We build ice-care machines to order for single rinks. A customer wants a small wheeled printer that drives over the rink and drops chilled water into the skate cuts, to mend worn patches between full resurfacings.

1. Two machines a year.
2. It carries 1.3 kg of water, poured in through an opening at least 35 mm wide without taking any bodywork off.
3. It wets a strip at least 50 mm wide, in drops no more than 5 mm apart across the strip, each position switched by itself.
4. The water leaves at 4 °C or colder. The rink fills it at 5 °C and can also supply ice. Rink air is down to -5 °C, and the outlets must not freeze while it stands switched on.
5. It drives at 1.3 m/s and turns within a 3 m radius. No tyre may be dragged sideways over mended ice.
6. It runs for one hour on a charge, from a 12 V battery.
7. It fits a shelf bay of 800 x 550 x 400 mm. Empty, it weighs no more than 12 kg, and one person carries it to the ice by its body.
8. Nothing but the tyres comes within 5 mm of the ice.
9. A straight run into the boards at full speed must not damage the water outlets.
10. The operator stands at the boards, with no tether. It stops if the signal is lost. It also has a stop button, and releasing that must not set it moving.
11. Visitors can look into it from above while it runs. The bodywork comes off by hand, without tools.
12. Parts and labour stay under 4,000 euros a machine, with no tooling to pay off.

We have a general workshop with machining, welding, sheet work, woodwork, plastics forming and printing, and electronics benches. Local suppliers cast, mould, cut, plate and paint.

## Design

I start with the weight. I estimate 9.5 kg empty and allow 12.2 kg with water, ice and some growth, so 120 N stands on the ice. With the heavy items towards the rear, about 55 % rests on the rear axle: 33 N a wheel there and 27 N in front. For knocks I take 100 N upwards at any wheel.

**Water that is cold but not frozen**

The strip needs drops every 5 mm or closer. Slim dispensing valves are 5.7 mm across, so one row cannot do it. Two rows of eight at 8 mm pitch, shifted by half a pitch, give a drop every 4 mm and 60 mm between the outer nozzles. Each nozzle has a 0.4 mm orifice. At 0.5 bar water leaves at about 10 m/s, which with normal orifice losses is some 55 ml/min, or 0.88 l/min for all sixteen. A diaphragm pump feeds them, and a relief valve sends the surplus back to the tank, so cold water keeps moving. The pressure on a valve's 1.2 mm seat is only 0.06 N, against the coil's 0.5 N.

For cooling I compare a thermoelectric cooler with an ice bath. Taking 0.88 l/min from 5 to 3 °C needs 0.0147 kg/s x 4190 x 2 = 123 W of cooling. At about a watt of supply for each watt of cooling, that is over twice the 53 W I budget for the whole machine. The rink has ice for nothing, and 0.6 kg of it absorbs 200 kJ. So the water runs through eleven turns of 6 mm aluminium tube in an insulated acrylic bath. I estimate 35 W/K for the coil, which brings a 5 °C fill to about 3 °C in one pass.

The nozzles hang in -5 °C air. One 2 mm aluminium plate clamps all sixteen and carries a self-limiting 3 W heater strip. I estimate that this holds them near 4 °C with 1 °C water in the manifold.

The manifold is milled from aluminium and anodised, with push-in O-ring ports. The nozzles are turned from stainless hexagon bar. At two machines a year, moulding either makes no sense.

**Rolling and steering with little scrubbing**

Skid steering would be the cheapest, but it drags all four tyres sideways over fresh ice. I use knuckle steering in front and a driven wheel on each side behind, with no axle joining them.

A rear tyre slips at about 33 N x 0.1 x 0.0625 m = 0.2 N m. The 12 V planetary gear motors give 0.9 N m rated and 1.3 peak, and the Oldham couplings take 1.5. At 200 rpm a 125 mm wheel runs at 1.31 m/s. I could put the wheels straight on the gearbox shafts, but every knock would then go into the gearbox. Instead each wheel has its own 8 mm stainless axle in two sealed bearings. With 100 N at the tyre, the outer bearing sees about 410 N, well inside the static rating of its size.

In front, the wheel's middle is 55.5 mm from the kingpin. Even with both wheels locked, turning them on ice takes 2 x 27 x 0.1 x 0.0555 = 0.3 N m. The servo's steady 0.65 N m grows by the ratio of arm to horn, 45 to 22, to 1.3 N m. A servo saver gives at 1.8 N m. That is 82 N in a track rod straight ahead, and 111 N at full lock, where the horn's lever shortens to 16 mm. A plain M3 rod, 165 mm between its eyes, would buckle at about that load, so the track rods are turned from 4 mm stainless bar with M3 ends and bear some 600 N. The shell limits the lock: at the stops, 14.7 degrees, the tyre passes just over 2 mm from the panel. With the rod-end holes in the steering arms on the lines to the middle of the rear axle, 17 mm inboard of the kingpins, the wheels would turn 13.7 and 10.3 degrees, over a degree off a common centre, and slide. The holes therefore lie 3 mm outboard of the kingpins. The servo's full swing turns the wheels 12.82 and 10.96 degrees, and 445 / tan 12.82° + 170 and 445 / tan 10.96° - 170 both come to a radius of 2.13 m.

**A frame that keeps wheel loads off plastic**

An acrylic tub could carry everything, but plastic creeps under tight screws and the wheels would work loose. A welded frame would need straightening before its bearing seats were true. I bolt stock aluminium sections metal to metal: two angle rails, a channel at the rear axle and three cross angles. They are sawn and drilled in jigs, which suits the price. A 4 mm acrylic deck is screwed on top and takes no wheel load, and the frame's own screw heads stand free in its holes.

The print bar goes in the nose, because tank, bath, battery and main board fill the deck. It hangs under a folded aluminium plate whose cheeks reach down on both sides of it, to 7 mm above the ice. A 3 mm guard closes the front, 7 mm clear of the manifold, and carries 45 mm of foam. A full-speed hit brings 0.5 x 12.2 x 1.31² = 10.5 J. Over about half the foam's depth that averages some 460 N; I allow 800 N at the peak. The guard then sees 400 N x 40 mm on a 73 x 3 section, about 146 MPa against 193 at yield.

**Bodywork for two machines a year**

A formed canopy would look smoother, but its mould would be paid for by two machines a year. Flat 3 mm acrylic, laser-cut and joined by small tapped stainless brackets and straps, needs no mould. The lower sides are blue, the tail white, and the roof and bonnet clear for visitors. The strip that stops the roof lid would bend far too much under a 50 N hand, so a 6 x 16 rib is cemented beneath it; together they see about 6 MPa.

Four 200 N toggle latches hold the shell, by which the machine is to be lifted. Acrylic shrinks more than the frame: 554 mm x 47 millionths x 30 K = 0.8 mm from the workshop to -10 °C. The locating horns therefore have 0.5 mm of play at each end.

**Bought parts, wires and hoses**

Wheels, bearings, motors, servo, valves, pump, tank, battery, converters, switches and latches are bought. Tank saddles, switch box and hatch catches are printed. All motors are fixed to the chassis, so no cable crosses a moving joint. The feed hose runs forward under the deck through grommets in the cross angles. Two relays in series feed the drive. One drops out when the radio is lost, and a separate start button must be pressed after a stop.

Assembly runs from frame to hubs and motors, then steering, print bar, deck, water, electrics, cover and shell; the wheels slide on last. For service, the tank cap unscrews, the four latches open, and the shell lifts off in one piece.

**Check against the needs**

- Volume: met; nothing we make needs a mould or die of its own.
- Water: 1.3 kg through a 41 mm neck (at least 35), met. With every nozzle open it lasts only 1.5 minutes, so long jobs mean refills.
- Strip: 60 mm between outer nozzles (at least 50), drops 4 mm apart (at most 5), each with its own valve; met.
- Temperature: about 3 °C from the coil and 4 °C at idle nozzles, both estimates to be tested. The second takes three minutes' circulation; with 3 °C water it is (3 + 0.55 x 3 - 0.17 x 5) / 0.72 = 5.3 °C, over the limit of 4, so the controller must delay printing until then. In air warmer than about -4 °C idle nozzles pass 4 °C even with 1 °C water, so the heater, which is now always on, needs a thermostat. A 20 °C fill needs some six minutes of circulation first. The hoses have no heater, so the machine must not stand long in the cold with its pump stopped; how long is still to be worked out.
- Speed and turning: 1.31 m/s against 1.3 isn't shown until the motors' speed under load on a low battery is known; if it falls short, they need a faster gear. The radius of 2.13 m against 3 is met on paper. No sideways drag: met on paper; the front wheels keep within 0.1 degree of a common turning centre on the rear axle's line.
- Running time: 77 Wh, about 65 in the cold, at 53 W gives 1.2 hours; to be tested.
- Size: 712 x 478 x 324 mm in 800 x 550 x 400, met. Mass: 9.5 kg estimated, to be weighed. Carrying: to be tested. The latches hold 800 N together against 120 N, but the load also passes M2.5 screws in 3 mm acrylic, and there is no handle. Grips must be added, and the screws' hold in the acrylic calculated, before release.
- Clearance: 7 mm against 5, met. The low nose grounds on any ramp steeper than about 1 in 19, so the machine must be carried to the ice.
- Boards: to be tested. The front cross angle comes close to yield at 800 N, and the wheels stand outside the shell with no bumper for a slanting hit. The angle needs a thicker wall and the front wheels need bumpers; neither is in the model yet.
- Control: it has a radio receiver, so no tether; the matching hand transmitter isn't in the parts list yet and must be added. Both stop functions are provided, to be tested. Tyre grip of about 6.6 N means some 1.6 m to stop from full speed.
- View and access: met, though an opaque cover hides the main board.
- Price: not costed; parts and hours must be totalled against the 4,000 euros. Flat sheet, stock sections and the bought tank serve it.

design.py (build123d, millimetres) builds the pieces and their assembly, and ends with product, the parts list, where each made piece names the folder of its shop programs. Part 1 of 5:

FILE: design.py
"""Addibot: a printer on wheels that drops chilled water into the skate cuts of an ice rink."""

import math

from build123d import *


# ---- Stance: x forward from the rear axle, y to the left
WHEELBASE = 445
WHEEL_D, WHEEL_W, RIM_D = 125, 25, 109
AXLE_Z = WHEEL_D / 2
REAR_HUB_Y, FRONT_HUB_Y = 210, 212  # inner end of each wheel's boss
SIDES = (-1, 1)  # right, left

# ---- Shell: the outline is that of the side panels, and the cross panels lie on their edges
PANEL = 3
INNER_Y = 192
OUTER_Y = INNER_Y + PANEL
SKIRT_Z, KNEE_Z, ROOF_Z = 85, 225, 301
TAIL_X, APEX_X, NOSE_X = -87, 339, 593
SLOPE_ANGLE, BONNET_ANGLE = 45, 32
SLOPE_L = (ROOF_Z - KNEE_Z) / math.sin(math.radians(SLOPE_ANGLE))
BONNET_L = (NOSE_X - APEX_X) / math.cos(math.radians(BONNET_ANGLE))
EAVE_X = TAIL_X + SLOPE_L * math.cos(math.radians(SLOPE_ANGLE))
NOSE_Z = ROOF_Z - BONNET_L * math.sin(math.radians(BONNET_ANGLE))
TAIL_LOW_Z, TAIL_TOP_Z, NOSE_STRIP_H = 112, 216, 27
SEAM, LID_GAP = 0.2, 0.5
CREST_X, CREST_Z = 91, 292  # highest point of the blue panel
CREST_RADII, CREST_TURN = (172, 500, 1520), 16  # tangent arcs from the tail on; the second ends at this slope
WHITE_END_X, WHITE_MID_X, ROOF_GAP = 83, 57, 1.5  # bowed edge between the white and the clear roof
NOTCH_X, NOTCH_Z = (264, 348), 105  # for the switch plate
SERVICE_X, SERVICE_Z, SERVICE_R = (264, 340), (112, 211), 10  # window in the left panel
HATCH_U, HATCH_W = (16, 91), 159  # u runs along a cross panel, from the tail toward the nose
WINDOW_U, WINDOW_W = (34, 74), 68
HATCH_STRAP_U, HATCH_STRAP_PITCH = 53, (7, 12)
HATCH_STRAP_W, HATCH_STRAP_Y, CATCH_L, CATCH_Y, CATCH_T = 15, (-18, -2), 50, (-19, 10), 7  # y outward from the hatch's edge
MAGNET, MAGNET_Y, MAGNET_GAP, HATCH_LIFT = (6, 3), -13.5, 0.3, 30  # two magnets hold the hatch with 5 N each
LID_W = 330
ROOF_LID_X, BONNET_LID_U = (136, 295), (22, 275)
ROOF_KNOB_X, BONNET_KNOB_U = 148, 250
KNOB_D, KNOB_T, KNOB_STEM_D, KNOB_H, KNOB_EDGE = 38, 4, 12, 15, 0.5
HINGE_Y, HINGE_L, HINGE_W, HINGE_T, HINGE_KNUCKLE, HINGE_PIN = 150, 25, 20, 0.8, 3.2, 1.6
HINGE_HOLE_U, HINGE_HOLE_Y = 6, 8
ROOF_STOP_Y, LID_STOP_SIZE, LID_STOP_BACK, LID_STOP_PITCH = 55, (20, 16), 6, 8
BONNET_STOP_Y = 140  # near the sides, where the narrow strip ahead of the lid is held
ROOF_RIB, ROOF_RIB_BACK, ROOF_RIB_NOTCH = (360, 16, 6), 1, (17, 3.5)  # under the strip that carries the roof lid's stops: 50 N on them makes 6 MPa and 2 mm
LID_OPEN, STAY_REACH = {"roof": 97, "bonnet": 128}, {"roof": 55, "bonnet": 100}  # two cords hold each lid just past upright, clear of the other; their lugs lie this far from the hinge
STAY_LUG, STAY_EYE, STAY_EYE_DROP, STAY_GAP = (16, 11), 2.2, 6, 14  # the gap lies between the lug of the lid and that of the shell
CORD_D, CORD_BEND, CORD_KNOT = 1, 3, 3.6
PLACARD_AT, PLACARD_SIZE, PLACARD_R, PLACARD_T, PLACARD_PITCH = (108, 184), (180, 120), 14, 1.5, 166
STRAP_T, STRAP_W, STRAP_PITCH = 2.5, 6, 9  # one diameter of thread for the M2.5 screws
WHITE_STRAPS_X, CLEAR_STRAPS_X = (-55, -5, 71), (102, 173, 255, 388, 472, 571)
BRACKET_L, BRACKET_LEG, BRACKET_HOLE, BRACKET_PITCH = 26, 11, 6.5, (19, 7)  # pitch on the cross panel, on the side
BRACKETS = {"tail": (177 - SKIRT_Z,), "slope": (53,), "roof": (33 - EAVE_X, 138 - EAVE_X, 284 - EAVE_X), "bonnet": (64, 224), "nose": (NOSE_STRIP_H / 2,)}
LATCH_X, LATCH_W, LATCH_PITCH, LATCH_T, LATCH_WIRE = (70, 268), 30, 21, 0.8, 1.6
KEEPER_V, KEEPER_H, LATCH_BASE_V, LATCH_BASE_H = 9, 10, -6, 10  # v runs up from the skirt's edge
LEVER_W, LEVER_L, LEVER_H, BAIL_W, HOOK_W = 12.4, 14, 6.4, 14.4, 11
LEVER_PIN_V, BAIL_PIN_V, HOOK_V, LATCH_PIN_H = -2.5, -8.5, 10.5, 3.4  # shut, the lever lies 8 degrees past centre
BAIL_DRAW, LEVER_OPEN = 0.1, 80
REST_DEPTH, REST_TOP_W, REST_RAMP, REST_BOLT_Y, REST_PITCH, REST_TAP, LATCH_TAP = 18, 9.5, 3.8, 181, 16, 10, 6.5  # the skirt stands on these
LEDGE, HORN_SIZE, HORN_FLARE, HORN_PLAY = (22, 14, 8), (9, 8), (3, 6), 0.5  # the ledges stand on the rails, and their horns lead the shell over the rails' ends
LEAD_IN, EDGE = 0.3, 0.4  # chamfers of seats and of ends
CLEAR = {2: 2.4, 2.5: 2.9, 3: 3.4, 4: 4.5, 6: 6.6}  # holes for screws

# ---- Chassis
# The frame is aluminium, bolted metal to metal: two rails on the axle beam and three cross members. The acrylic deck only lies on it.
DECK_Z, DECK_T, DECK_Y, DECK_X, DECK_R = 102, 4, 176, (-82, 352), 8
UNDER_Z = DECK_Z - DECK_T
RAIL, RAIL_X, RAIL_Y = (40, 15, 2), (-70, 484), 188  # angle: width, height, wall; its upright leg is outboard
RAIL_UNDER_Z = UNDER_Z - RAIL[2]
BEAM, CROSS, CROSS_X, CROSS_BOLT_U, FRAME_BOLT_Y = (50, 20, 2), (20, 20, 2), (92, 300), 13, (156, 181)  # channel and angles
WEB_UNDER_Z = RAIL_UNDER_Z - BEAM[2]
PACKER, DECK_BOLT, HEAD_HOLE, LARGE_WASHER = (290, 16), (-55, 165), 9, (12, 4.3, 1)
DECK_WINDOW, WINDOW_R = ((190, 285), (106, 142)), 12
NOSE_END_X, NOSE_HALF, NOSE_T, NOSE_RELIEF, NOSE_BOLT_Y, NOSE_R = 569, 65, 2, 2.5, 53, 6  # the channel that carries servo and print bar
NOSE_FLAT = NOSE_HALF - 2 * NOSE_T - NOSE_RELIEF
SKID_Z = 7  # cheeks and guard reach 3 below the nozzles
CHEEK_EDGE = ((324, 86), (345, 78), (420, 78), (505, SKID_Z))  # x, z: over the track rods, then down to a runner beside the print bar
CHEEK_WINDOW, CHEEK_PORT = ((462, 487), 73), 22  # for the front member; for the feed hose and the drain plug's socket
GUARD_T, GUARD_R, GUARD_TOP_Z, GUARD_FLANGE, GUARD_BOLTS = 3, 4, 80, 47, ((531, 20), (531, 70))
GUARD_X = NOSE_END_X + GUARD_R
# The bumper stands 25 ahead of the shell. At full speed its foam takes the filled robot's 10.5 J in 23 mm, with 800 N, which passes round the print bar into both front cross members.
BUMPER, BUMPER_R, BUMPER_Z, BUMPER_LAYERS = (45, 100, 25), 10, 10, 2
NOSE_WINDOW = ((328, 392), (-28, 28))

# ---- Wheel bearings and drive
BOSS_D, BOSS_L, AXLE_D, HUB_TAP = 19, 24, 8, 9
DRIVE_PIN, DRIVE_PIN_AT = (3, 16), 2.3  # ISO 8752, in a drilled hole
BEARING_D, BEARING_W, BEARING_FLANGE, BEARING_RING_D = 22, 7, (25, 1.5), 12  # F608
BEARING_SEAT, BEARING_SLIDE = BEARING_D - 0.02, BEARING_D + 0.02  # the outboard bearing is pressed in and locates the axle; the inboard one slides in its seat
BEARING_FLOAT = 0.5  # its flange stands this far off the block, of which the two bearings' widths may take 0.24
BLOCK_W, BLOCK_T, BLOCK_BELOW, BLOCK_PITCH, BLOCK_TAP = 40, 15, 15, 30, 10
KNUCKLE_ABOVE, DOWEL, DOWEL_PITCH, DOWEL_OUT, DOWEL_DEPTH = 13, (3, 8), 12, 1.8, 8
DOWEL_SEAT, DOWEL_HOLE = DOWEL[0] - 0.02, DOWEL[0] + 0.1  # pressed into the block, free in the beam
SPACER_D, REAR_COLLAR_L, FRONT_COLLAR_L = 11, 19, 4  # the axle nut clamps the inner rings against the axle's own collar
BEARING_SPAN = BLOCK_T + 2 * BEARING_FLANGE[1]
SPACER_L = BEARING_SPAN - 2 * BEARING_W + BEARING_FLOAT
REAR_BLOCK_Y = REAR_HUB_Y - REAR_COLLAR_L - BEARING_SPAN / 2
FRONT_BLOCK_Y = FRONT_HUB_Y - FRONT_COLLAR_L - BEARING_SPAN / 2
AXLE_THREAD, THREAD_LEAD, AXLE_TAIL_D, AXLE_TAIL_L, AXLE_FLAT, AXLE_FLAT_L = 12, 1, 6, 8, 0.5, 7
REAR_NUT_AT, FRONT_NUT_AT = (collar + 2 * (BEARING_W + SPACER_L) for collar in (REAR_COLLAR_L, FRONT_COLLAR_L))
AXLE_PAST_NUT = 10  # from the nut's seat to the thread's end
COUPLING_D, COUPLING_L, COUPLING_HUB, COUPLING_TENON, COUPLING_SCREW_AT = 20, 22, 7, (5, 3), 3.5  # Oldham; each shaft ends in its hub
MOTOR_Y, MOTOR_D, GEARBOX_L, CAN_L, ENCODER_L = 122, 36, 33, 57, 14
MOTOR_SHAFT, MOTOR_PILOT, MOTOR_PCD, MOTOR_TAP = (8, 20, 3), (22, 2.5), 28, 7  # shaft: diameter, length, axis to flat
MOTOR_CAN_D, MOTOR_FLAT_L = 35.8, 15
COUPLING_Y = MOTOR_Y + MOTOR_SHAFT[1] - COUPLING_HUB
MOUNT_T, MOUNT_R, MOUNT_W, MOUNT_FOOT, MOUNT_BELOW, MOUNT_PITCH = 3, 4, 44, 41, 22, 33  # a socket reaches the nuts between coupling and channel

# ---- Steering
KINGPIN_Y, KINGPIN_D, KINGPIN_L, KINGPIN_HEAD, KINGPIN_THREAD, KINGPIN_LEAD = 170, 10, 32, (14, 4), (6, 12), 0.7
ARM_T, ARM_BACK, ARM_IN, ARM_HOLE = 4, 45, -3, 6.1  # the arm's eye lies 3 outboard of the kingpin, so that both wheels turn about one centre
ARM_Z = AXLE_Z + KNUCKLE_ABOVE
STOP_R, STEER_ANGLE = 26, 14  # the slot's play lets the arm go 0.7 degrees further, with the tyre 2 from the shell
HOUSING_D, HOUSING_L, HOUSING_FLANGE, HOUSING_PCD = 18, 29.8, (36, 4), 28
BUSH_D, BUSH_L, BUSH_FLANGE = 12, 10, (18, 1)
BUSH_SEAT = BUSH_D - 0.03  # press fit; the flanges are shut in between the kingpin's head and the arm
HOUSING_Z = ARM_Z + ARM_T + BUSH_FLANGE[1]
SERVO_X, SERVO_CASE, SERVO_UP, SERVO_DOWN, SERVO_AX = 422, (40.4, 20), 10, 26.7, 10.1
SERVO_EARS, SERVO_HOLES, SERVO_SWING = (54.5, 2.5), (49.5, 10), 25
HORN_REACH, HORN_HALF, HORN_T, SAVER_D = 22, 8, 3, 18  # the servo saver gives at 1.8 N m: 82 N in a track rod straight ahead, and 111 at full lock
BALL_W, BALL_D, ROD_END_L, TRACK_ROD_L, WASHER_T = 6, 7.94, 21, 140, 0.5
TRACK_ROD_D, TRACK_ROD_THREAD = 4, 14  # a plain M3 rod would buckle at 111 N
LINK_Z = ARM_Z - WASHER_T - BALL_W / 2

# ---- Water
TANK_X, TANK_Y, TANK_Z, TANK_R, TANK_WALL = (25, 187), (103, 177), (150, 282), 20, 2
NECK_AT, NECK_D, NECK_TOP_Z, NECK_HOLE = (103, 138), 45, 320, 48
CAP_D, CAP_H, CAP_FLUTES = 52, 19, 8
OUTLET_AT, RETURN_AT = (50, 145), (140, 205)  # x, y under the tank; y, z on its front
LEVEL_AT, LEVEL_D, LEVEL_H, LEVEL_THREAD = (110, 255), 22, 6, (12, 6)
SADDLE_X, SADDLE_T, SADDLE_BOLT_Y = (82, 160), 16, (123, 157)
HOSE, HOSE_R, BARB, BARB_BORE = (5, 8), 18, (5.8, 12), 4  # bore and outside; barb diameter and length
STRAINER_AT, STRAINER_D, STRAINER_L = (-6, OUTLET_AT[1], 120), 20, 30
# Through coil and hoses the pump gives 1.1 l/min at the relief valve's 0.5 bar; all sixteen nozzles take 0.88.
# It then works against 0.9 bar. Behind a kink or a plug of ice its own bypass holds 1.5 bar at most, a quarter of what the two delivery hoses are rated for.
PUMP_AT, PUMP_SIZE, PUMP_PORT_Y, PUMP_PORT_Z = (-38, 66), (95, 62, 42), 11, 21  # the head's end face
PUMP_FEET_X, PUMP_FEET_Y, BUFFER, BYPASS_CAP = (6, 80), 25.5, 10, (14, 6)
PUMP_Z = DECK_Z + BUFFER
# The tank is filled with chilled water. The coil passes 35 W/K: a 5 C fill leaves it at 3 C at once, and at 1 C after three minutes round the relief valve.
# A 20 C fill needs six minutes to leave it at 2 C. The bath takes 0.6 kg of ice, 200 kJ, through the rear hatch: enough for two warm fills or six chilled ones.
BATH_AT, BATH_D, BATH_WALL, BATH_H, BATH_FOAM, BATH_EAR = (-11, -44), 130, 3, 112, 6, 54
BATH_MOUTH, BATH_MOUTH_OFF = 64, (-24, 14)  # under the rear hatch
BATH_FLOOR_T, BATH_LID_T, BATH_DRAIN_BACK, BATH_DRAIN, DRAIN_HOLE = 3, 6, 38, 10, 20
BATH_LID_Z = DECK_Z + BATH_FLOOR_T + BATH_H
COIL_D, COIL_WALL, COIL_R, COIL_PITCH, COIL_TURNS, COIL_BEND, COIL_LEAD, COIL_H = 6, 0.7, 50, 8, 11, 18, 12, 128
COIL_Z, COIL_LEG = DECK_Z + 8, COIL_LEAD + COIL_BEND
COIL_BEAD, COIL_BEAD_AT = (0.6, 2.4), 2.5  # rolled into each end once the lid is on, behind the hose's clip. After use the pump blows the coil dry, with the tank empty and the drain plug out
HOSE_TOP_Z, FEED_DOWN_AT, FEED_Y, FEED_Z, FEED_HOLE = 260, (48, -120), 100, 85, 12
BAR_X, TIP_Z = 550, 10
VALVE_D, VALVE_L, VALVE_PITCH, VALVE_ROW, VALVES_A_ROW, VALVE_LIFT = 5.7, 27, 8, 3, 8, 0.6
VALVE_STEM, VALVE_STUB, VALVE_SEAT_Z, PLUNGER, VALVE_LEAD_Z = (2, 4), (3, 4), 4, (3.5, 14), 21
NOZZLE_FLATS, NOZZLE_L, NOZZLE_ORIFICE, NOZZLE_TAP, NOZZLE_DRILL = 5, 12, 0.4, 4.75, 5.5  # 55 ml/min at 0.5 bar
NOZZLE_SNOUT, NOZZLE_CONE, NOZZLE_WAY = (3, 5), 0.7, (1.2, 10.5)  # diameter and length; the clamp plate bears on the shoulder above the snout
NOZZLE_SEAL = (2.2, 1, 1.9)  # outside, bore and free length; the valve's stub squeezes it to 1.5
CLAMP_T, CLAMP_W, CLAMP_R, BAR_BOLTS, SLEEVE_SINK = 2, 34, 4, (11, 38), 2
# The heater keeps idle nozzles open. The clamp plate passes 0.55 W/K to the manifold and 0.17 at most to the air, so 3 W hold it at 4 C in air of -5 C, and at 2.7 C in -10 C.
HEATER, HEATER_X, HEATER_LEAD_Y = (10, 60, 1), BAR_X - 11.5, 26
MANIFOLD, GALLERY_D, GALLERY_Z, GALLERY_TAP, GLAND = (32, 90, 22), 9, 8, 12, (3.6, 1.5)
GLAND_MOUTH, GLAND_ANGLE = 4.1, 60  # one cone leads the O-ring into its gland and the stem into its port
VALVE_Z = TIP_Z + NOZZLE_L
CLAMP_Z = TIP_Z + NOZZLE_SNOUT[1] - CLAMP_T
MANIFOLD_Z = VALVE_Z + VALVE_L
MANIFOLD_TOP_Z = MANIFOLD_Z + MANIFOLD[2]
RELIEF_Y, THERMO_Y, PRESSURE_Y = -22, 0, 20  # ports on the manifold: M8 x 1, M5 and M5
RELIEF_D, RELIEF_H, RELIEF_THREAD, PORT_TAP = 16, 51, 8, 10
LEAD_SLOT_X, LEAD_SLOT = 526, (12, VALVES_A_ROW * VALVE_PITCH + 6)
VALVES = [(BAR_X + VALVE_ROW * (-1) ** k, (k - VALVES_A_ROW + 0.5) * VALVE_PITCH / 2) for k in range(2 * VALVES_A_ROW)]

# ---- Cover, switch box and electrics
COVER_TOP_X, COVER_TOP_Y, COVER_H, COVER_T, TAB_W = (60, 270), (-172, 94), 150, 2, 16
COVER_RIM = 4  # the top stands out beyond the walls, and its slots shut their tabs in
COVER_X, COVER_Y = ((low + COVER_RIM, high - COVER_RIM) for low, high in (COVER_TOP_X, COVER_TOP_Y))
COVER_TABS = 0.28  # of a wall's length, to each side of its middle
RIBS_X, POSTS_Y, RIB_SCREWS_Y, ODD_SCREW_AT = (144, 255), (-42, 82), (-84, 43), (248, 19)
CLUSTER = ((125, 53), (125, 65), (118, 59))  # three small screws on each side of the top's middle
RIB_W, RIB_T, RIB_EDGE, RAIL_POST_Y, POST_D, POST_TAP = 10, 3, 5, -160, 8, 12  # two ribs stiffen the top and tie its posts
POST_L = COVER_H - RIB_T
POSTS, RAIL_POSTS = [(x, y) for x in RIBS_X for y in POSTS_Y], [(x, RAIL_POST_Y) for x in RIBS_X]
BOX_AT, BOX_SIZE, BOX_WALL, BOX_R, BOX_SCREW_IN, BOX_BOLT_X = (310, -170), (76, 152, 48), 2.5, 4, 5.5, 20
BOX_BOLT_Y, BOX_FLOOR, BOX_BACK, PLATE_T, INSERT = (-136, -160), 9, 2.4, 2, (5, 6)
ROWS_Z, LAMP_X, SWITCH_X = (223, 180, 137), 295, 326
SWITCH_KEY, SWITCH_TURN = 10.5, 30
HARNESS_Z, HARNESS_Y = 202, -60  # the socket in the box's back wall, and its cable's way into the cover
GX_THREAD, GX_FRONT, GX_FLANGE, GX_BACK, GX_CUPS, GX_BORE, GX_NUT = 16, 11.5, (19, 2.5), 7.5, (7.6, 12), 13.2, (18, 2)  # GX16-8; the cups' circle and depth
GX_RING, GX_BODY, GX_CLAMP, GX_SEAT = (19, 5, 15), (17, 29), (11, 32, 40), 1  # its plug: diameters, and heights over the socket's flange
BATTERY_AT, BATTERY, STRAP_SHEET, BATTERY_STRAP_W, BATTERY_FOOT, BATTERY_BOLT = (180, 20), (90, 70, 101), 1.5, 20, 18, 57
BATTERY_PAD, PAD_SQUEEZE, BATTERY_POLES, BATTERY_FRAME_T, BATTERY_FRAME_W = 10, 3, (33, -25), 3, 7
CONVERTERS, CONVERTER, CONVERTER_PITCH = ((84, -110), (84, -20)), (32, 46, 18), 54  # 6 V and 24 V
RECEIVER_AT, RECEIVER = (82, 55), (22, 35, 12)
SERVICE_PLATE_X, SERVICE_PLATE_Y, SERVICE_PLATE_H, SERVICE_FOOT, SERVICE_T = (266, 346), 184, 80, 34, 2
SERVICE_BOLTS, SERVICE_ROW_Z, STOP_Z = ((276, 169), (336, 169)), 128, 165
START_X, STOP_X, CHARGE_X = 281, 306, 328  # the fuse lies under the stop button
STOP_COLLAR, STOP_HEAD, STOP_RISE, STOP_STEM, STOP_TRAVEL = (20, 5), (30, 14), 27, 13, 4  # the mushroom stands 16 proud of the shell
STOP_SLOT_W = STOP_HEAD[0] + 4  # from the left window down through the skirt, so that the shell lifts past the mushroom, pressed or not
START_BEZEL, START_KEY, START_TRAVEL = (14, 1.5), (9, 3.5), 1.5
BOARD_T, BOARD_HOLE_IN = 1.6, 5
MAIN_AT, MAIN_SIZE, MAIN_LIFT = (190, -100), (120, 100), 10
VALVE_BOARD_AT, VALVE_BOARD_SIZE, VALVE_BOARD_LIFT = (467, -15), (94, 90), 45
PLUG_H, VH_POST_D = 10, 1.7
XT60, XT60_BEVEL, XT60_PITCH, XT60_POST_D = (15.5, 8.1, 24), 2.6, 7.2, 4.5  # the battery's plug, mated
JST = {"PH": (2, 4.5, 2), "XH": (2.5, 5.8, 3), "VH": (3.96, 8.5, 10)}  # pitch, width and amperes of each series
PLUGS = {"Heater plug": ("VH", 2), "Charge plug": ("VH", 3), "Thermistor plug": ("PH", 2), "Sensor plug": ("PH", 3), "Stop plug": ("PH", 4),
         **{f"{word}-way plug": ("XH", ways) for ways, word in enumerate(("Two", "Three", "Four", "Five", "Six", "Seven", "Eight"), 2)}}
SOCKETS = {  # on the main board: plug, x, y, turn. Sockets that take the same plug have the same voltages on the same pins
    "battery": ("Battery plug", 150, -57, 0), "pump": ("Two-way plug", 168, -57, 0), "level": ("Sensor plug", 180, -57, 0), "radio": ("Sensor plug", 193, -57, 0),
    "stop": ("Stop plug", 207, -57, 0), "charge": ("Charge plug", 224, -57, 0), "right motor": ("Six-way plug", 137, -128, 90), "left motor": ("Six-way plug", 137, -107, 90),
    "6 V": ("Four-way plug", 137, -89.5, 90), "24 V": ("Five-way plug", 137, -73, 90), "switch box": ("Eight-way plug", 227, -133, 0),
    "valve link": ("Seven-way plug", 242, -113, 90), "servo": ("Three-way plug", 242, -95, 90), "thermistor": ("Thermistor plug", 242, -82.5, 90), "pressure": ("Sensor plug", 242, -69.5, 90),
    "heater": ("Heater plug", 213, -143, 0)}
BOARD_PLUGS = ("Battery plug", *PLUGS)
LINK_SOCKET, VALVE_SOCKET, VALVE_PLUG = (428, VALVE_BOARD_AT[1]), (504, VALVE_BOARD_AT[1]), (9, 51, 16)
MOTOR_HOLE, FRONT_WAYS_Y, WIRE_Z, SHORT_WAY, LONG_WAY, WAY_R = (120, -98), (-91, 48), 140, (18, 14), (56, 14), 5  # cable ways
FRONT_WAYS = [*((y, WIRE_Z) for y in FRONT_WAYS_Y), (HARNESS_Y, HARNESS_Z)]  # each passes the longest plug, of 22.5 x 5.8
MOTOR_CLIPS_Y, MOTOR_CLIP_Z, MOTOR_CLIP_D, SENSOR_CLIP_AT, SENSOR_CLIP_D = (-28, -62), 71, 8, (445, 48), 5  # P-clips, by the cable's axis
P_CLIP_W, P_CLIP_T, P_CLIP_REACH = 10, 1.2, 8  # from the bundle's side to the screw
PUMP_WIRE_Y, PUMP_WIRE_Z = PUMP_AT[1], 162


# ---- Places
LOW = (Align.CENTER, Align.CENTER, Align.MIN)
HIGH = (Align.CENTER, Align.CENTER, Align.MAX)
UP, DOWN, AHEAD, BACK, LEFT, RIGHT = (0, 0, 1), (0, 0, -1), (1, 0, 0), (-1, 0, 0), (0, 1, 0), (0, -1, 0)
FLIP, HALF_TURN = Rot(180, 0, 0), Rot(0, 0, 180)


def at(point, way=UP, across=None):
    """A place at a point, with its z along way."""
    return Location(Plane(origin=point, x_dir=across or (LEFT if abs(way[0]) == 1 else AHEAD), z_dir=way))


def facet(x, z, angle):
    """The inner face of a cross panel that starts at x, z and rises at this angle."""
    return Location((x, 0, z), (0, -angle, 0))


def mid(pair):
    return (pair[0] + pair[1]) / 2


def span(pair):
    return pair[1] - pair[0]


def grid(dx, dy, x=0, y=0):
    """The corners of a rectangle of these half sizes."""
    return [(x + i * dx, y + j * dy) for i in SIDES for j in SIDES]


def circle_of(d):
    """Four holes on a bolt circle."""
    return grid(d / 2 * math.sqrt(0.5), d / 2 * math.sqrt(0.5))


def crest(x, grow=0):
    """The point of the blue panel's upper edge at x, moved outward by grow, and the edge's slope there."""
    rear, middle, front = CREST_RADII
    turn = math.radians(CREST_TURN)
    if x <= CREST_X:
        r, cx, cz = rear, CREST_X, CREST_Z - rear
    elif x <= CREST_X + middle * math.sin(turn):
        r, cx, cz = middle, CREST_X, CREST_Z - middle
    else:
        r, cx, cz = front, CREST_X - (front - middle) * math.sin(turn), CREST_Z - middle - (front - middle) * math.cos(turn)
    a = math.asin((x - cx) / r)
    return (cx + (r + grow) * math.sin(a), cz + (r + grow) * math.cos(a)), -math.degrees(a)


FACETS = {"tail": facet(TAIL_X, SKIRT_Z, 90), "slope": facet(TAIL_X, KNEE_Z, SLOPE_ANGLE), "roof": facet(EAVE_X, ROOF_Z, 0),
          "bonnet": facet(APEX_X, ROOF_Z, -BONNET_ANGLE), "nose": facet(NOSE_X, NOSE_Z, -90)}
ROOF_LID_U = (ROOF_LID_X[0] - EAVE_X, ROOF_LID_X[1] - EAVE_X)
ROOF_KNOB_U = ROOF_KNOB_X - EAVE_X


def bracket_holes(name, start=-math.inf, end=math.inf):
    """Where the corner brackets are screwed to a cross panel."""
    return [p for u in BRACKETS[name] if start < u < end for p in grid(BRACKET_PITCH[0] / 2, INNER_Y - BRACKET_HOLE, u)]


def seam_holes(places, side):
    """Where the seam straps are screwed: side 1 above the blue panel's edge, -1 below it."""
    return [crest(x, side * STRAP_PITCH / 2)[0] for x in places]


def hinge_holes(u):
    return [(u, s * HINGE_Y + j * HINGE_HOLE_Y) for s in SIDES for j in SIDES]


def stop_holes(u, y):
    return [(u, s * y + j * LID_STOP_PITCH / 2) for s in SIDES for j in SIDES]


def hatch_holes(side):
    return grid(HATCH_STRAP_PITCH[0] / 2, (HATCH_W + side * HATCH_STRAP_PITCH[1]) / 2, HATCH_STRAP_U)


SIDE_SCREWS = [(p.X, p.Z) for name, us in BRACKETS.items() for u in us for j in SIDES
               for p in [(FACETS[name] * Pos(u + j * BRACKET_PITCH[1] / 2, 0, -BRACKET_HOLE)).position]]
KEEPER_SCREWS = [(x + j * LATCH_PITCH / 2, SKIRT_Z + KEEPER_V) for x in LATCH_X for j in SIDES]
PLACARD_SCREWS = [(PLACARD_AT[0] + j * PLACARD_PITCH / 2, PLACARD_AT[1]) for j in SIDES]
BLOCK_BOLTS = [(j * BLOCK_PITCH / 2, REAR_BLOCK_Y) for j in SIDES]
HOUSING_BOLTS = [(WHEELBASE + x, KINGPIN_Y + y) for x, y in circle_of(HOUSING_PCD)]
STOP_BOLT = (WHEELBASE + STOP_R, KINGPIN_Y)
REST_BOLTS = [(x + j * REST_PITCH / 2, REST_BOLT_Y) for x in LATCH_X for j in SIDES]
DOWELS = [(j * DOWEL_PITCH / 2, REAR_BLOCK_Y) for j in SIDES]
FRONT_BOLT_X = RAIL_X[1] - CROSS_BOLT_U  # the steering stop is the front member's second bolt
CROSS_BOLTS = [(x + CROSS_BOLT_U, y) for x in CROSS_X for y in FRAME_BOLT_Y] + [(FRONT_BOLT_X, FRAME_BOLT_Y[0])]
NOSE_BOLTS = [(x, s * NOSE_BOLT_Y) for x in (CROSS_X[1] + CROSS_BOLT_U, FRONT_BOLT_X) for s in SIDES]
MOUNT_BOLTS = [(j * MOUNT_PITCH / 2, FRAME_BOLT_Y[0]) for j in SIDES]
SERVO_MID_X = SERVO_X + SERVO_CASE[0] / 2 - SERVO_AX
SERVO_BOLTS = grid(SERVO_HOLES[0] / 2, SERVO_HOLES[1] / 2, SERVO_MID_X)
SADDLE_BOLTS = [[(x, y) for x in SADDLE_X] for y in SADDLE_BOLT_Y]
PUMP_FEET = [(PUMP_AT[0] + x, PUMP_AT[1] + s * PUMP_FEET_Y) for x in PUMP_FEET_X for s in SIDES]
BATH_BOLTS = grid(BATH_EAR, BATH_EAR, *BATH_AT)
BOX_BOLTS, BOX_RAIL_BOLTS = ([(BOX_AT[0] + j * BOX_BOLT_X, y) for j in SIDES] for y in BOX_BOLT_Y)
BATH_DRAIN_AT = (BATH_AT[0] - BATH_DRAIN_BACK, BATH_AT[1])
SENSOR_CLIP_BOLT = (SENSOR_CLIP_AT[0], SENSOR_CLIP_AT[1] - SENSOR_CLIP_D / 2 - P_CLIP_REACH)
MOTOR_CLIP_BOLT_Z = MOTOR_CLIP_Z + MOTOR_CLIP_D / 2 + P_CLIP_REACH
BATTERY_BOLTS = [(BATTERY_AT[0] + j * BATTERY_BOLT, BATTERY_AT[1]) for j in SIDES]
CONVERTER_BOLTS = [(x, y + j * CONVERTER_PITCH / 2) for x, y in CONVERTERS for j in SIDES]
MAIN_POSTS = grid(*(v / 2 - BOARD_HOLE_IN for v in MAIN_SIZE), *MAIN_AT)
VALVE_BOARD_POSTS = grid(*(v / 2 - BOARD_HOLE_IN for v in VALVE_BOARD_SIZE), *VALVE_BOARD_AT)
BAR_POSTS, SENSOR_PORTS = grid(*BAR_BOLTS, BAR_X), [(BAR_X, THERMO_Y), (BAR_X, PRESSURE_Y)]
GALLERY_AT = (BAR_X, MANIFOLD_Z + GALLERY_Z)
COIL_LEGS = [(BATH_AT[0] + COIL_R, BATH_AT[1] - j * COIL_LEG) for j in SIDES]  # inlet, outlet
SIDE_WALL_L, END_WALL_L = span(COVER_X), span(COVER_Y) - 2 * COVER_T
SIDE_TABS = grid(COVER_TABS * SIDE_WALL_L, (span(COVER_Y) - COVER_T) / 2, mid(COVER_X), mid(COVER_Y))
END_TABS = grid((span(COVER_X) - COVER_T) / 2, COVER_TABS * END_WALL_L, mid(COVER_X), mid(COVER_Y))


def both(points):
    return [(x, s * y) for s in SIDES for x, y in points]


def deck_bolts(side):
    """x and distance from the middle of the screws that pass through both the deck and a rail."""
    return [DECK_BOLT, *([*SADDLE_BOLTS[1], *SERVICE_BOLTS] if side > 0 else [(x, -y) for x, y in (*RAIL_POSTS, *BOX_RAIL_BOLTS)])]


def rail_holes(side):
    """x, distance from the middle and diameter of each hole in a rail."""
    bolts = [*CROSS_BOLTS, *BLOCK_BOLTS, *MOUNT_BOLTS, *REST_BOLTS, *deck_bolts(side)]
    return [(x, y, CLEAR[4]) for x, y in bolts] + [(x, y, CLEAR[3]) for x, y in HOUSING_BOLTS] + [(*STOP_BOLT, CLEAR[6]), (WHEELBASE, KINGPIN_Y, HOUSING_D + 0.25)]


RIB_SCREWS, CLUSTER_SCREWS = [(x, y) for x in RIBS_X for y in RIB_SCREWS_Y] + [ODD_SCREW_AT], both(CLUSTER)


# ---- Sketch helpers
def holes(points, d):
    with BuildSketch(mode=Mode.PRIVATE) as pattern:
        with Locations(*points):
            Circle(d / 2)
    return pattern.sketch


def area(u, v, r=0):
    """A rectangle between two pairs of limits."""
    with BuildSketch(mode=Mode.PRIVATE) as field:
        with Locations((mid(u), mid(v))):
            RectangleRounded(span(u), span(v), r) if r else Rectangle(span(u), span(v))
    return field.sketch


def about(size, middle=0):
    return middle - size / 2, middle + size / 2


def blue_outline(grow=0):
    """The blue panel's outline, grown by the seam where a filler is cut to it."""
    stations = (CREST_X - CREST_RADII[0], CREST_X, CREST_X + CREST_RADII[1] * math.sin(math.radians(CREST_TURN)), NOSE_X)
    first, last = crest(stations[0], grow)[0], crest(NOSE_X, grow)[0]
    with BuildSketch(mode=Mode.PRIVATE) as outline:
        with BuildLine():
            for ends in zip(stations, stations[1:]):
                ThreePointArc(*(crest(x, grow)[0] for x in (ends[0], mid(ends), ends[1])))
            Polyline(last, (last[0], SKIRT_Z - grow), (first[0], SKIRT_Z - grow), first)
        make_face()
    return outline.sketch


def roof_bow(shift):
    """All of the roof that lies ahead of the white panel's bowed edge."""
    end, middle, far = WHITE_END_X - EAVE_X + shift, WHITE_MID_X - EAVE_X + shift, APEX_X - EAVE_X - SEAM
    with BuildSketch(mode=Mode.PRIVATE) as outline:
        with BuildLine():
            ThreePointArc((end, -OUTER_Y), (middle, 0), (end, OUTER_Y))
            Polyline((end, OUTER_Y), (far, OUTER_Y), (far, -OUTER_Y), (end, -OUTER_Y))
        make_face()
    return outline.sketch


def tab_slots():
    """The slots that take the tabs of the cover's four walls."""
    with BuildSketch(mode=Mode.PRIVATE) as slots:
        with Locations(*SIDE_TABS):
            Rectangle(TAB_W + SEAM, COVER_T + SEAM)
        with Locations(*END_TABS):
            Rectangle(COVER_T + SEAM, TAB_W + SEAM)
    return slots.sketch


def bent_strip(start, heading, t, r, moves):
    """The section of a bent strip. It lies left of a line that runs from start; moves are straight lengths and bend angles in turn."""
    p, a, edges = Vector(*start), heading, []
    left = lambda angle: Vector(-math.sin(math.radians(angle)), math.cos(math.radians(angle)))
    edges.append(Edge.make_line(p, p + left(a) * t))
    for k, move in enumerate(moves):
        if k % 2 == 0:
            q = p + left(a - 90) * move
            edges += [Edge.make_line(p + left(a) * off, q + left(a) * off) for off in (0, t)]
        else:
            reach = r + t if move > 0 else -r
            centre = p + left(a) * reach
            edges += [Edge.make_three_point_arc(*(centre - left(a + f * move) * (reach - off) for f in (0, 0.5, 1))) for off in (0, t)]
            a += move
            q = centre - left(a) * reach
        p = q
    return Face(Wire.combine([*edges, Edge.make_line(p, p + left(a) * t)])[0])


def rounded_way(corners, r):
    """The ends of the straights and bends of a way through these corners, each with its direction."""
    points = [Vector(c) for c in corners]
    ways = [(b - a).normalized() for a, b in zip(points, points[1:])]
    out = [(points[0], ways[0])]
    for p, a, b in zip(points[1:], ways, ways[1:]):
        back = r * math.tan(math.radians(a.get_angle(b)) / 2)
        out += [(p - a * back, a), (p + b * back, b)]
    return out + [(points[-1], ways[-1])]


# ---- Shell panels
def make_blue_side(side):
    with BuildPart() as panel:
        with BuildSketch():
            add(blue_outline())
            add(holes(seam_holes(WHITE_STRAPS_X + CLEAR_STRAPS_X, -1) + KEEPER_SCREWS, CLEAR[2.5]), mode=Mode.SUBTRACT)
            if side < 0:
                add(area(NOTCH_X, (NOTCH_Z, ROOF_Z)), mode=Mode.SUBTRACT)
                add(holes(PLACARD_SCREWS, CLEAR[2.5]), mode=Mode.SUBTRACT)
            else:
                add(area(SERVICE_X, SERVICE_Z, SERVICE_R), mode=Mode.SUBTRACT)
                add(area(about(STOP_SLOT_W, STOP_X), (0, STOP_Z)), mode=Mode.SUBTRACT)
        extrude(amount=PANEL)
    return panel.part


def make_right_side():
    return make_blue_side(-1)


def make_left_side():
    return make_blue_side(1)


def make_tail_corner():
    with BuildPart() as panel:
        with BuildSketch():
            Polygon((TAIL_X, SKIRT_Z), (WHITE_END_X, SKIRT_Z), (WHITE_END_X, ROOF_Z), (EAVE_X, ROOF_Z), (TAIL_X, KNEE_Z), align=None)
            add(blue_outline(SEAM), mode=Mode.SUBTRACT)
            add(holes([(WHITE_END_X + 4, mid((CREST_Z, ROOF_Z)))], 11), mode=Mode.SUBTRACT)  # hollow end
            add(holes(seam_holes(WHITE_STRAPS_X, 1) + [p for p in SIDE_SCREWS if p[0] < WHITE_END_X], CLEAR[2.5]), mode=Mode.SUBTRACT)
        extrude(amount=PANEL)
    return panel.part


def make_canopy_side():
    start = WHITE_END_X + ROOF_GAP
    with BuildPart() as panel:
        with BuildSketch() as outline:
            Polygon((start, SKIRT_Z), (NOSE_X, SKIRT_Z), (NOSE_X, NOSE_Z), (APEX_X, ROOF_Z), (start, ROOF_Z), align=None)
            add(blue_outline(SEAM), mode=Mode.SUBTRACT)
            fillet(outline.vertices().group_by(Axis.X)[0], 4)
            add(holes(seam_holes(CLEAR_STRAPS_X, 1) + [p for p in SIDE_SCREWS if p[0] > WHITE_END_X], CLEAR[2.5]), mode=Mode.SUBTRACT)
        extrude(amount=PANEL)
    return panel.part


def make_tail_panel():
    with BuildPart() as panel:
        with BuildSketch():
            add(area((TAIL_LOW_Z - SKIRT_Z, TAIL_TOP_Z - SKIRT_Z), about(2 * OUTER_Y)))
            add(holes(bracket_holes("tail"), CLEAR[2.5]), mode=Mode.SUBTRACT)
        extrude(amount=PANEL)
    return panel.part


def make_rear_slope():
    with BuildPart() as panel:
        with BuildSketch():
            add(area((0, SLOPE_L - SEAM), about(2 * OUTER_Y)))
            add(area(HATCH_U, about(HATCH_W)), mode=Mode.SUBTRACT)
            add(holes(bracket_holes("slope") + hatch_holes(1), CLEAR[2.5]), mode=Mode.SUBTRACT)
        extrude(amount=PANEL)
    return panel.part


def make_rear_hatch():
    with BuildPart() as panel:
        with BuildSketch():
            add(area(about(span(HATCH_U) - 2 * SEAM, mid(HATCH_U)), about(HATCH_W - 2 * SEAM)))
            add(area(WINDOW_U, about(WINDOW_W)), mode=Mode.SUBTRACT)
            add(holes(hatch_holes(-1), CLEAR[2.5]), mode=Mode.SUBTRACT)
        extrude(amount=PANEL)
    return panel.part


def make_rear_roof():
    with BuildPart() as panel:
        with BuildSketch():
            add(area((0, WHITE_END_X - EAVE_X), about(2 * OUTER_Y)))
            add(roof_bow(0), mode=Mode.SUBTRACT)
            add(holes(bracket_holes("roof", end=WHITE_END_X - EAVE_X), CLEAR[2.5]), mode=Mode.SUBTRACT)
        extrude(amount=PANEL)
    return panel.part


def make_roof():
    with BuildPart() as panel:
        with BuildSketch():
            add(roof_bow(ROOF_GAP))
            add(area(about(span(ROOF_LID_U) + LID_GAP, mid(ROOF_LID_U)), about(LID_W + LID_GAP)), mode=Mode.SUBTRACT)
            add(holes([(NECK_AT[0] - EAVE_X, NECK_AT[1])], NECK_HOLE), mode=Mode.SUBTRACT)
            add(holes(bracket_holes("roof", WHITE_END_X - EAVE_X) + stop_holes(ROOF_LID_U[0] - LID_STOP_BACK, ROOF_STOP_Y), CLEAR[2.5]), mode=Mode.SUBTRACT)
            add(holes(hinge_holes(ROOF_LID_U[1] + HINGE_HOLE_U), CLEAR[2]), mode=Mode.SUBTRACT)
        extrude(amount=PANEL)
    return panel.part


def make_roof_rib():
    """Cemented by its scraped upper edge under the roof, from bracket to bracket; it bridges the lid's stops."""
    (length, depth, thick), (wide, deep) = ROOF_RIB, ROOF_RIB_NOTCH
    with BuildPart() as rib:
        with BuildSketch() as outline:
            add(area(about(length), (-depth, 0)))
            fillet(outline.vertices().group_by(Axis.Y)[0], depth / 2)
            for s in SIDES:
                add(area(about(wide, s * ROOF_STOP_Y), about(2 * deep), 1), mode=Mode.SUBTRACT)
        extrude(amount=thick / 2, both=True)
    return rib.part


def make_bonnet():
    with BuildPart() as panel:
        with BuildSketch():
            add(area((0, BONNET_L - SEAM), about(2 * OUTER_Y)))
            add(area(about(span(BONNET_LID_U) + LID_GAP, mid(BONNET_LID_U)), about(LID_W + LID_GAP)), mode=Mode.SUBTRACT)
            add(holes(bracket_holes("bonnet") + stop_holes(BONNET_LID_U[1] + LID_STOP_BACK, BONNET_STOP_Y), CLEAR[2.5]), mode=Mode.SUBTRACT)
            add(holes(hinge_holes(BONNET_LID_U[0] - HINGE_HOLE_U), CLEAR[2]), mode=Mode.SUBTRACT)
        extrude(amount=PANEL)
    return panel.part


def make_lid(limits, hinge_u, knob_u):
    with BuildPart() as panel:
        with BuildSketch():
            add(area(about(span(limits) - LID_GAP, mid(limits)), about(LID_W - LID_GAP), 1))
            add(holes(hinge_holes(hinge_u), CLEAR[2]), mode=Mode.SUBTRACT)
            add(holes([(knob_u, 0)], CLEAR[4]), mode=Mode.SUBTRACT)
        extrude(amount=PANEL)
    return panel.part


def make_roof_lid():
    return make_lid(ROOF_LID_U, ROOF_LID_U[1] - HINGE_HOLE_U, ROOF_KNOB_U)


def make_bonnet_lid():
    return make_lid(BONNET_LID_U, BONNET_LID_U[0] + HINGE_HOLE_U, BONNET_KNOB_U)


def make_nose_strip():
    with BuildPart() as panel:
        with BuildSketch():
            add(area((0, NOSE_STRIP_H), about(2 * OUTER_Y)))
            add(holes(bracket_holes("nose"), CLEAR[2.5]), mode=Mode.SUBTRACT)
        extrude(amount=PANEL)
    return panel.part


def make_placard():
    with BuildPart() as plate:
        with BuildSketch():
            RectangleRounded(*PLACARD_SIZE, PLACARD_R)
            with GridLocations(PLACARD_PITCH, 0, 2, 1):
                Circle(CLEAR[2.5] / 2, mode=Mode.SUBTRACT)
        extrude(amount=PLACARD_T)
    return plate.part


def make_lid_knob():
    with BuildPart() as knob:
        Cylinder(KNOB_STEM_D / 2, KNOB_H, align=LOW)
        with Locations((0, 0, KNOB_H)):
            Cylinder(KNOB_D / 2, KNOB_T, align=HIGH)
        chamfer(knob.edges().filter_by(GeomType.CIRCLE).group_by(SortBy.RADIUS)[-1], KNOB_EDGE)
        Hole(CLEAR[4] / 2)
    return knob.part


# ---- Shell fittings
BRACKET_FOLD = dict(start=(BRACKET_LEG, 0), heading=180, t=STRAP_T, r=STRAP_T, moves=(BRACKET_LEG - 2 * STRAP_T, 90, BRACKET_LEG - 2 * STRAP_T))


def make_corner_bracket():
    with BuildPart() as bracket:
        with BuildSketch(Plane.YZ):
            add(bent_strip(**BRACKET_FOLD))
        extrude(amount=BRACKET_L / 2, both=True)
        with Locations(*[(j * BRACKET_PITCH[0] / 2, BRACKET_HOLE) for j in SIDES]):
            Hole(2.5 / 2, 2 * STRAP_T)  # M2.5
        with Locations(*[at((j * BRACKET_PITCH[1] / 2, 0, -BRACKET_HOLE), RIGHT) for j in SIDES]):
            Hole(2.5 / 2, 2 * STRAP_T)  # M2.5
    return bracket.part


def make_strap(pitch):
    with BuildPart() as strap:
        with BuildSketch():
            SlotCenterToCenter(pitch, STRAP_W)
        extrude(amount=STRAP_T)
        with GridLocations(pitch, 0, 2, 1):
            Hole(2.5 / 2)  # M2.5
    return strap.part


def make_seam_strap():
    return make_strap(STRAP_PITCH)


def make_keeper_strap():
    return make_strap(LATCH_PITCH)


def hatch_screws(side):
    """About the middle of the hatch's left edge: side 1 in the slope, -1 in the hatch."""
    return [(j * HATCH_STRAP_PITCH[0] / 2, side * HATCH_STRAP_PITCH[1] / 2) for j in SIDES]


def make_hatch_strap():
    """Screwed under the hatch, for a magnet to pull on."""
    with BuildPart() as strap:
        with BuildSketch():
            add(area(about(HATCH_STRAP_W), HATCH_STRAP_Y, 2))
        extrude(amount=STRAP_T)
        with Locations(*hatch_screws(-1)):
            Hole(2.5 / 2)  # M2.5
    return strap.part


CATCH_RECESS = STRAP_T + MAGNET_GAP


def make_hatch_catch():
    """Screwed under the slope; the hatch lies on its two ends."""
    with BuildPart() as catch:
        with BuildSketch():
            add(area(about(CATCH_L), CATCH_Y, 3))
        extrude(amount=-CATCH_T)
        with BuildSketch():
            add(area(about(HATCH_STRAP_W + 2), (CATCH_Y[0], HATCH_STRAP_Y[1] + 1)))
        extrude(amount=-CATCH_RECESS, mode=Mode.SUBTRACT)
        with Locations((0, MAGNET_Y, -CATCH_RECESS)):
            Hole(MAGNET[0] / 2 + 0.1, MAGNET[1])
        with Locations(*hatch_screws(1)):
            Hole(CLEAR[2.5] / 2)
        with Locations(*hatch_screws(-1)):
            Hole(CLEAR[3] / 2)  # room for the tips of the hatch's screws
    return catch.part


def make_lid_stop():
    with BuildPart() as stop:
        with BuildSketch():
            RectangleRounded(*LID_STOP_SIZE, 2)
        extrude(amount=STRAP_T)
        with Locations(*[(-LID_STOP_BACK, j * LID_STOP_PITCH / 2) for j in SIDES]):
            Hole(2.5 / 2)  # M2.5
    return stop.part

def make_stay_lug():
    """Cemented by its scraped upper edge under a lid, or under the shell beside it."""
    length, depth = STAY_LUG
    with BuildPart() as lug:
        with BuildSketch() as outline:
            add(area(about(length), (-depth, 0)))
            fillet(outline.vertices().group_by(Axis.Y)[0], depth - STAY_EYE_DROP)
            add(holes([(0, -STAY_EYE_DROP)], STAY_EYE), mode=Mode.SUBTRACT)
        extrude(amount=PANEL / 2, both=True)
    return lug.part


def cord_length(lid):
    """From lug to lug when the lid stands open."""
    reach = math.hypot(STAY_REACH[lid], STAY_EYE_DROP + PANEL + HINGE_KNUCKLE / 2)
    return math.hypot(2 * reach * math.sin(math.radians(LID_OPEN[lid] / 2)), STAY_GAP)


def make_cord(lid):
    """Knotted behind both lugs, it hangs in a loop under the shut lid."""
    knot, leg = STAY_GAP / 2 + PANEL + math.sqrt(CORD_KNOT ** 2 - STAY_EYE ** 2) / 2, STAY_GAP / 2 - CORD_BEND
    sag = (cord_length(lid) - STAY_GAP) / 2 + (4 - math.pi) * CORD_BEND
    with BuildPart() as cord:
        with BuildLine(Plane.YZ) as way:
            FilletPolyline((-knot, 0), (-leg, 0), (-leg, -sag), (leg, -sag), (leg, 0), (knot, 0), radius=CORD_BEND)
        with BuildSketch(Plane.XZ.offset(knot)):
            Circle(CORD_D / 2)
        sweep(path=way.line)
        with GridLocations(0, 2 * knot, 1, 2):
            Sphere(CORD_KNOT / 2)
    return cord.part


REST_V = (LATCH_BASE_V - LATCH_BASE_H / 2, RAIL_UNDER_Z - SKIRT_Z)
REST_SEAT = PANEL + SEAM


def latch_screws(v):
    return [(j * LATCH_PITCH / 2, v) for j in SIDES]


def make_shell_rest():
    """Hangs under a rail and carries a latch; a ramp leads the skirt onto its step. Its origin is on the skirt's outer edge, y up and z outward."""
    with BuildPart() as rest:
        with BuildSketch(Plane.ZY):
            Polygon((0, REST_V[0]), (0, 0), (-REST_SEAT, 0), (-REST_SEAT - REST_RAMP, REST_RAMP), (REST_TOP_W - REST_DEPTH, REST_RAMP),
                    (REST_TOP_W - REST_DEPTH, REST_V[1]), (-REST_DEPTH, REST_V[1]), (-REST_DEPTH, REST_V[0]), align=None)
        extrude(amount=LATCH_W / 2, both=True)
        with Locations(*[at((j * REST_PITCH / 2, REST_V[1], REST_BOLT_Y - OUTER_Y), LEFT) for j in SIDES]):
            Hole(4 / 2, REST_TAP)  # M4
            Hole(3.3 / 2, REST_TAP + 2)
        with Locations(*latch_screws(LATCH_BASE_V)):
            Hole(2.5 / 2, LATCH_TAP)  # M2.5
            Hole(2.05 / 2, LATCH_TAP + 1.5)
    return rest.part


def make_shell_ledge():
    """Cemented inside a blue side at a trial fit, which takes up the sheets' tolerances. Its origin is on the top corner of a rail's end."""
    (length, height, thick), (wide, deep), (flare, rise) = LEDGE, HORN_SIZE, HORN_FLARE
    with BuildPart() as ledge:
        with BuildSketch() as outline:
            Polygon((-length, 0), (HORN_PLAY, 0), (HORN_PLAY, rise - deep), (HORN_PLAY + flare, -deep), (wide, -deep), (wide, height), (-length, height), align=None)
            fillet(outline.vertices().group_by(Axis.Y)[-1], 2)
        extrude(amount=thick / 2, both=True)
    return ledge.part


# ---- Chassis
def make_deck():
    with BuildPart() as deck:
        with BuildSketch():
            add(area(DECK_X, about(2 * DECK_Y), DECK_R))
            add(holes([(x, s * y) for s in SIDES for x, y in deck_bolts(s)], CLEAR[4]), mode=Mode.SUBTRACT)
            add(holes([*SADDLE_BOLTS[0], *PUMP_FEET, *BATH_BOLTS, *BOX_BOLTS, *BATTERY_BOLTS, *POSTS], CLEAR[4]), mode=Mode.SUBTRACT)
            add(holes([*CONVERTER_BOLTS, *MAIN_POSTS], CLEAR[3]), mode=Mode.SUBTRACT)
            heads = [(x, y) for x, y in both(CROSS_BOLTS + MOUNT_BOLTS) + NOSE_BOLTS if x < DECK_X[1] and abs(y) < DECK_Y]
            add(holes(heads, HEAD_HOLE), mode=Mode.SUBTRACT)  # the frame's screw heads stand free in these
            add(tab_slots(), mode=Mode.SUBTRACT)
            add(holes(SIDE_TABS + END_TABS, CLEAR[4]), mode=Mode.SUBTRACT)  # where the beam pierces each slot
            add(holes([FEED_DOWN_AT], FEED_HOLE), mode=Mode.SUBTRACT)
            add(holes([BATH_DRAIN_AT], DRAIN_HOLE), mode=Mode.SUBTRACT)
            add(area(about(12, MOTOR_HOLE[0]), about(34, MOTOR_HOLE[1]), 5), mode=Mode.SUBTRACT)
            add(area(*DECK_WINDOW, WINDOW_R), mode=Mode.SUBTRACT)
        extrude(amount=DECK_T)
    return deck.part


def make_deck_packer():
    """Cemented under the deck, to bear on the axle beam or a cross member between the rails."""
    with BuildPart() as packer:
        with BuildSketch():
            RectangleRounded(*PACKER[::-1], 3)
        extrude(amount=RAIL[2])
    return packer.part


def nose_top():
    """The flat top of the nose plate."""
    with BuildSketch(mode=Mode.PRIVATE) as plan:
        add(area((CROSS_X[1], NOSE_END_X), about(2 * NOSE_FLAT)))
        fillet(plan.vertices().group_by(Axis.X)[0], NOSE_R)
        add(holes([*NOSE_BOLTS, *BAR_POSTS, SENSOR_CLIP_BOLT], CLEAR[4]), mode=Mode.SUBTRACT)
        add(holes(SERVO_BOLTS + VALVE_BOARD_POSTS, CLEAR[3]), mode=Mode.SUBTRACT)
        add(area(about(SERVO_CASE[0] + 0.6, SERVO_MID_X), about(SERVO_CASE[1] + 0.5), 1), mode=Mode.SUBTRACT)  # the servo drops in from above; its lead stays there
        add(holes(SENSOR_PORTS, FEED_HOLE), mode=Mode.SUBTRACT)
        add(holes([(BAR_X, RELIEF_Y)], RELIEF_D + 4), mode=Mode.SUBTRACT)
        add(area(about(LEAD_SLOT[0], LEAD_SLOT_X), about(LEAD_SLOT[1]), WAY_R), mode=Mode.SUBTRACT)
        add(area(*NOSE_WINDOW, WINDOW_R), mode=Mode.SUBTRACT)
    return plan.sketch


def nose_cheek(top):
    """A cheek of the nose plate in x and the height above the ice, up to top."""
    with BuildSketch(mode=Mode.PRIVATE) as cheek:
        Polygon((CHEEK_EDGE[0][0], top), *CHEEK_EDGE, (NOSE_END_X, SKID_Z), (NOSE_END_X, top), align=None)
        fillet([v for v in cheek.vertices() if v.Y < RAIL_UNDER_Z and v.X < NOSE_END_X - NOSE_R], NOSE_R / 2)
        add(area(CHEEK_WINDOW[0], (CHEEK_WINDOW[1], top + NOSE_R), NOSE_R / 2), mode=Mode.SUBTRACT)
        add(holes([GALLERY_AT], CHEEK_PORT), mode=Mode.SUBTRACT)
        add(holes(GUARD_BOLTS, CLEAR[4]), mode=Mode.SUBTRACT)
    return cheek.sketch


CHEEK_FOLD = dict(start=(NOSE_FLAT, 0), heading=0, t=NOSE_T, r=NOSE_T, moves=(NOSE_RELIEF, -90, RAIL_UNDER_Z - SKID_Z - NOSE_T))


def make_nose_plate():
    """A channel, open downward. Its cheeks stiffen it, flank the print bar and carry the guard; z = 0 under its top."""
    with BuildPart() as plate:
        with BuildSketch(Plane.YZ.offset(CROSS_X[1])):
            add(bent_strip(**CHEEK_FOLD))
        extrude(amount=NOSE_END_X - CROSS_X[1])
        with BuildSketch(Plane((0, 0, -RAIL_UNDER_Z), AHEAD, RIGHT)):
            add(nose_cheek(DECK_Z))
        extrude(amount=-2 * NOSE_HALF, mode=Mode.INTERSECT)
        mirror(about=Plane.XZ)
        with BuildSketch():
            add(nose_top())
        extrude(amount=NOSE_T)
    return plate.part


GUARD_H = GUARD_TOP_Z - SKID_Z
GUARD_FOLD = dict(start=(-GUARD_R - GUARD_FLANGE, NOSE_HALF), heading=0, t=GUARD_T, r=GUARD_R, moves=(GUARD_FLANGE, -90, 2 * (NOSE_HALF - GUARD_R), -90, GUARD_FLANGE))
GUARD_AT = Vector(GUARD_X, 0, mid((SKID_Z, GUARD_TOP_Z)))


def make_bar_guard():
    """Shuts the nose plate's cheeks ahead of the print bar, which it doesn't touch. Its origin is in the middle of its inner face."""
    with BuildPart() as guard:
        with BuildSketch():
            add(bent_strip(**GUARD_FOLD))
        extrude(amount=GUARD_H / 2, both=True)
        for points, d in ((GUARD_BOLTS, CLEAR[4]), ([GALLERY_AT], CHEEK_PORT)):
            with Locations(*[at(Vector(x, 0, z) - GUARD_AT, LEFT) for x, z in points]):
                Hole(d / 2)
    return guard.part


def make_bumper_pad():
    """One layer of the bumper; x = 0 where it is glued to the guard."""
    with BuildPart() as pad:
        with BuildSketch() as plan:
            add(area((0, BUMPER[0]), about(BUMPER[1])))
            fillet(plan.vertices().group_by(Axis.X)[-1], BUMPER_R)
        extrude(amount=BUMPER[2])
    return pad.part


def make_rail(side):
    """An angle along x, its corner on the origin; its wide leg points inward and its short leg up."""
    with BuildPart() as rail:
        with BuildSketch(Plane.YZ.offset(RAIL_X[0])):
            add(area(sorted((0, -side * RAIL[0])), (0, RAIL[2])))
            add(area(sorted((0, -side * RAIL[2])), (0, RAIL[1])))
        extrude(amount=span(RAIL_X))
        for x, y, d in rail_holes(side):
            with Locations((x, side * (y - RAIL_Y), RAIL[2])):
                Hole(d / 2, RAIL[2])
    return rail.part


def make_right_rail():
    return make_rail(-1)


def make_left_rail():
    return make_rail(1)


BEAM_HOLES = [(x, y, CLEAR[4]) for x, y in both(BLOCK_BOLTS + MOUNT_BOLTS)] + [(x, y, DOWEL_HOLE) for x, y in both(DOWELS)]


def make_axle_beam():
    """A channel across the robot, open downward; it carries both rear bearing blocks and both motors."""
    width, depth, wall = BEAM
    with BuildPart() as beam:
        with BuildSketch(Plane.XZ):
            add(area(about(width), (-depth, 0)))
            add(area(about(width - 2 * wall), (-depth, -wall)), mode=Mode.SUBTRACT)
        extrude(amount=RAIL_Y, both=True)
        for x, y, d in BEAM_HOLES:
            with Locations((x, y)):
                Hole(d / 2, 2 * wall)
    return beam.part


# Holes in a member's flange (y, diameter) and in its leg (y, height above the ice, diameter); the front member is turned round
CROSS_HOLES = ([(s * y, CLEAR[4]) for s in SIDES for y in (NOSE_BOLT_Y, *FRAME_BOLT_Y)],
               [(FEED_Y, FEED_Z, FEED_HOLE), *[(y, MOTOR_CLIP_BOLT_Z, CLEAR[4]) for y in MOTOR_CLIPS_Y]])
FRONT_HOLES = ([(s * y, CLEAR[d]) for s in SIDES for y, d in ((NOSE_BOLT_Y, 4), (FRAME_BOLT_Y[0], 4), (KINGPIN_Y, 6))], [(-FEED_Y, FEED_Z, FEED_HOLE)])


def make_member(in_flange, in_leg):
    with BuildPart() as member:
        with BuildSketch(Plane.XZ):
            add(area((0, CROSS[0]), (-CROSS[2], 0)))
            add(area((0, CROSS[2]), (-CROSS[1], 0)))
        extrude(amount=RAIL_Y, both=True)
        for y, d in in_flange:
            with Locations((CROSS_BOLT_U, y)):
                Hole(d / 2, 2 * CROSS[2])
        for y, z, d in in_leg:
            with Locations(at((0, y, z - RAIL_UNDER_Z), BACK)):
                Hole(d / 2, 2 * CROSS[2])
    return member.part


def make_cross_member():
    return make_member(*CROSS_HOLES)


def make_front_member():
    return make_member(*FRONT_HOLES)
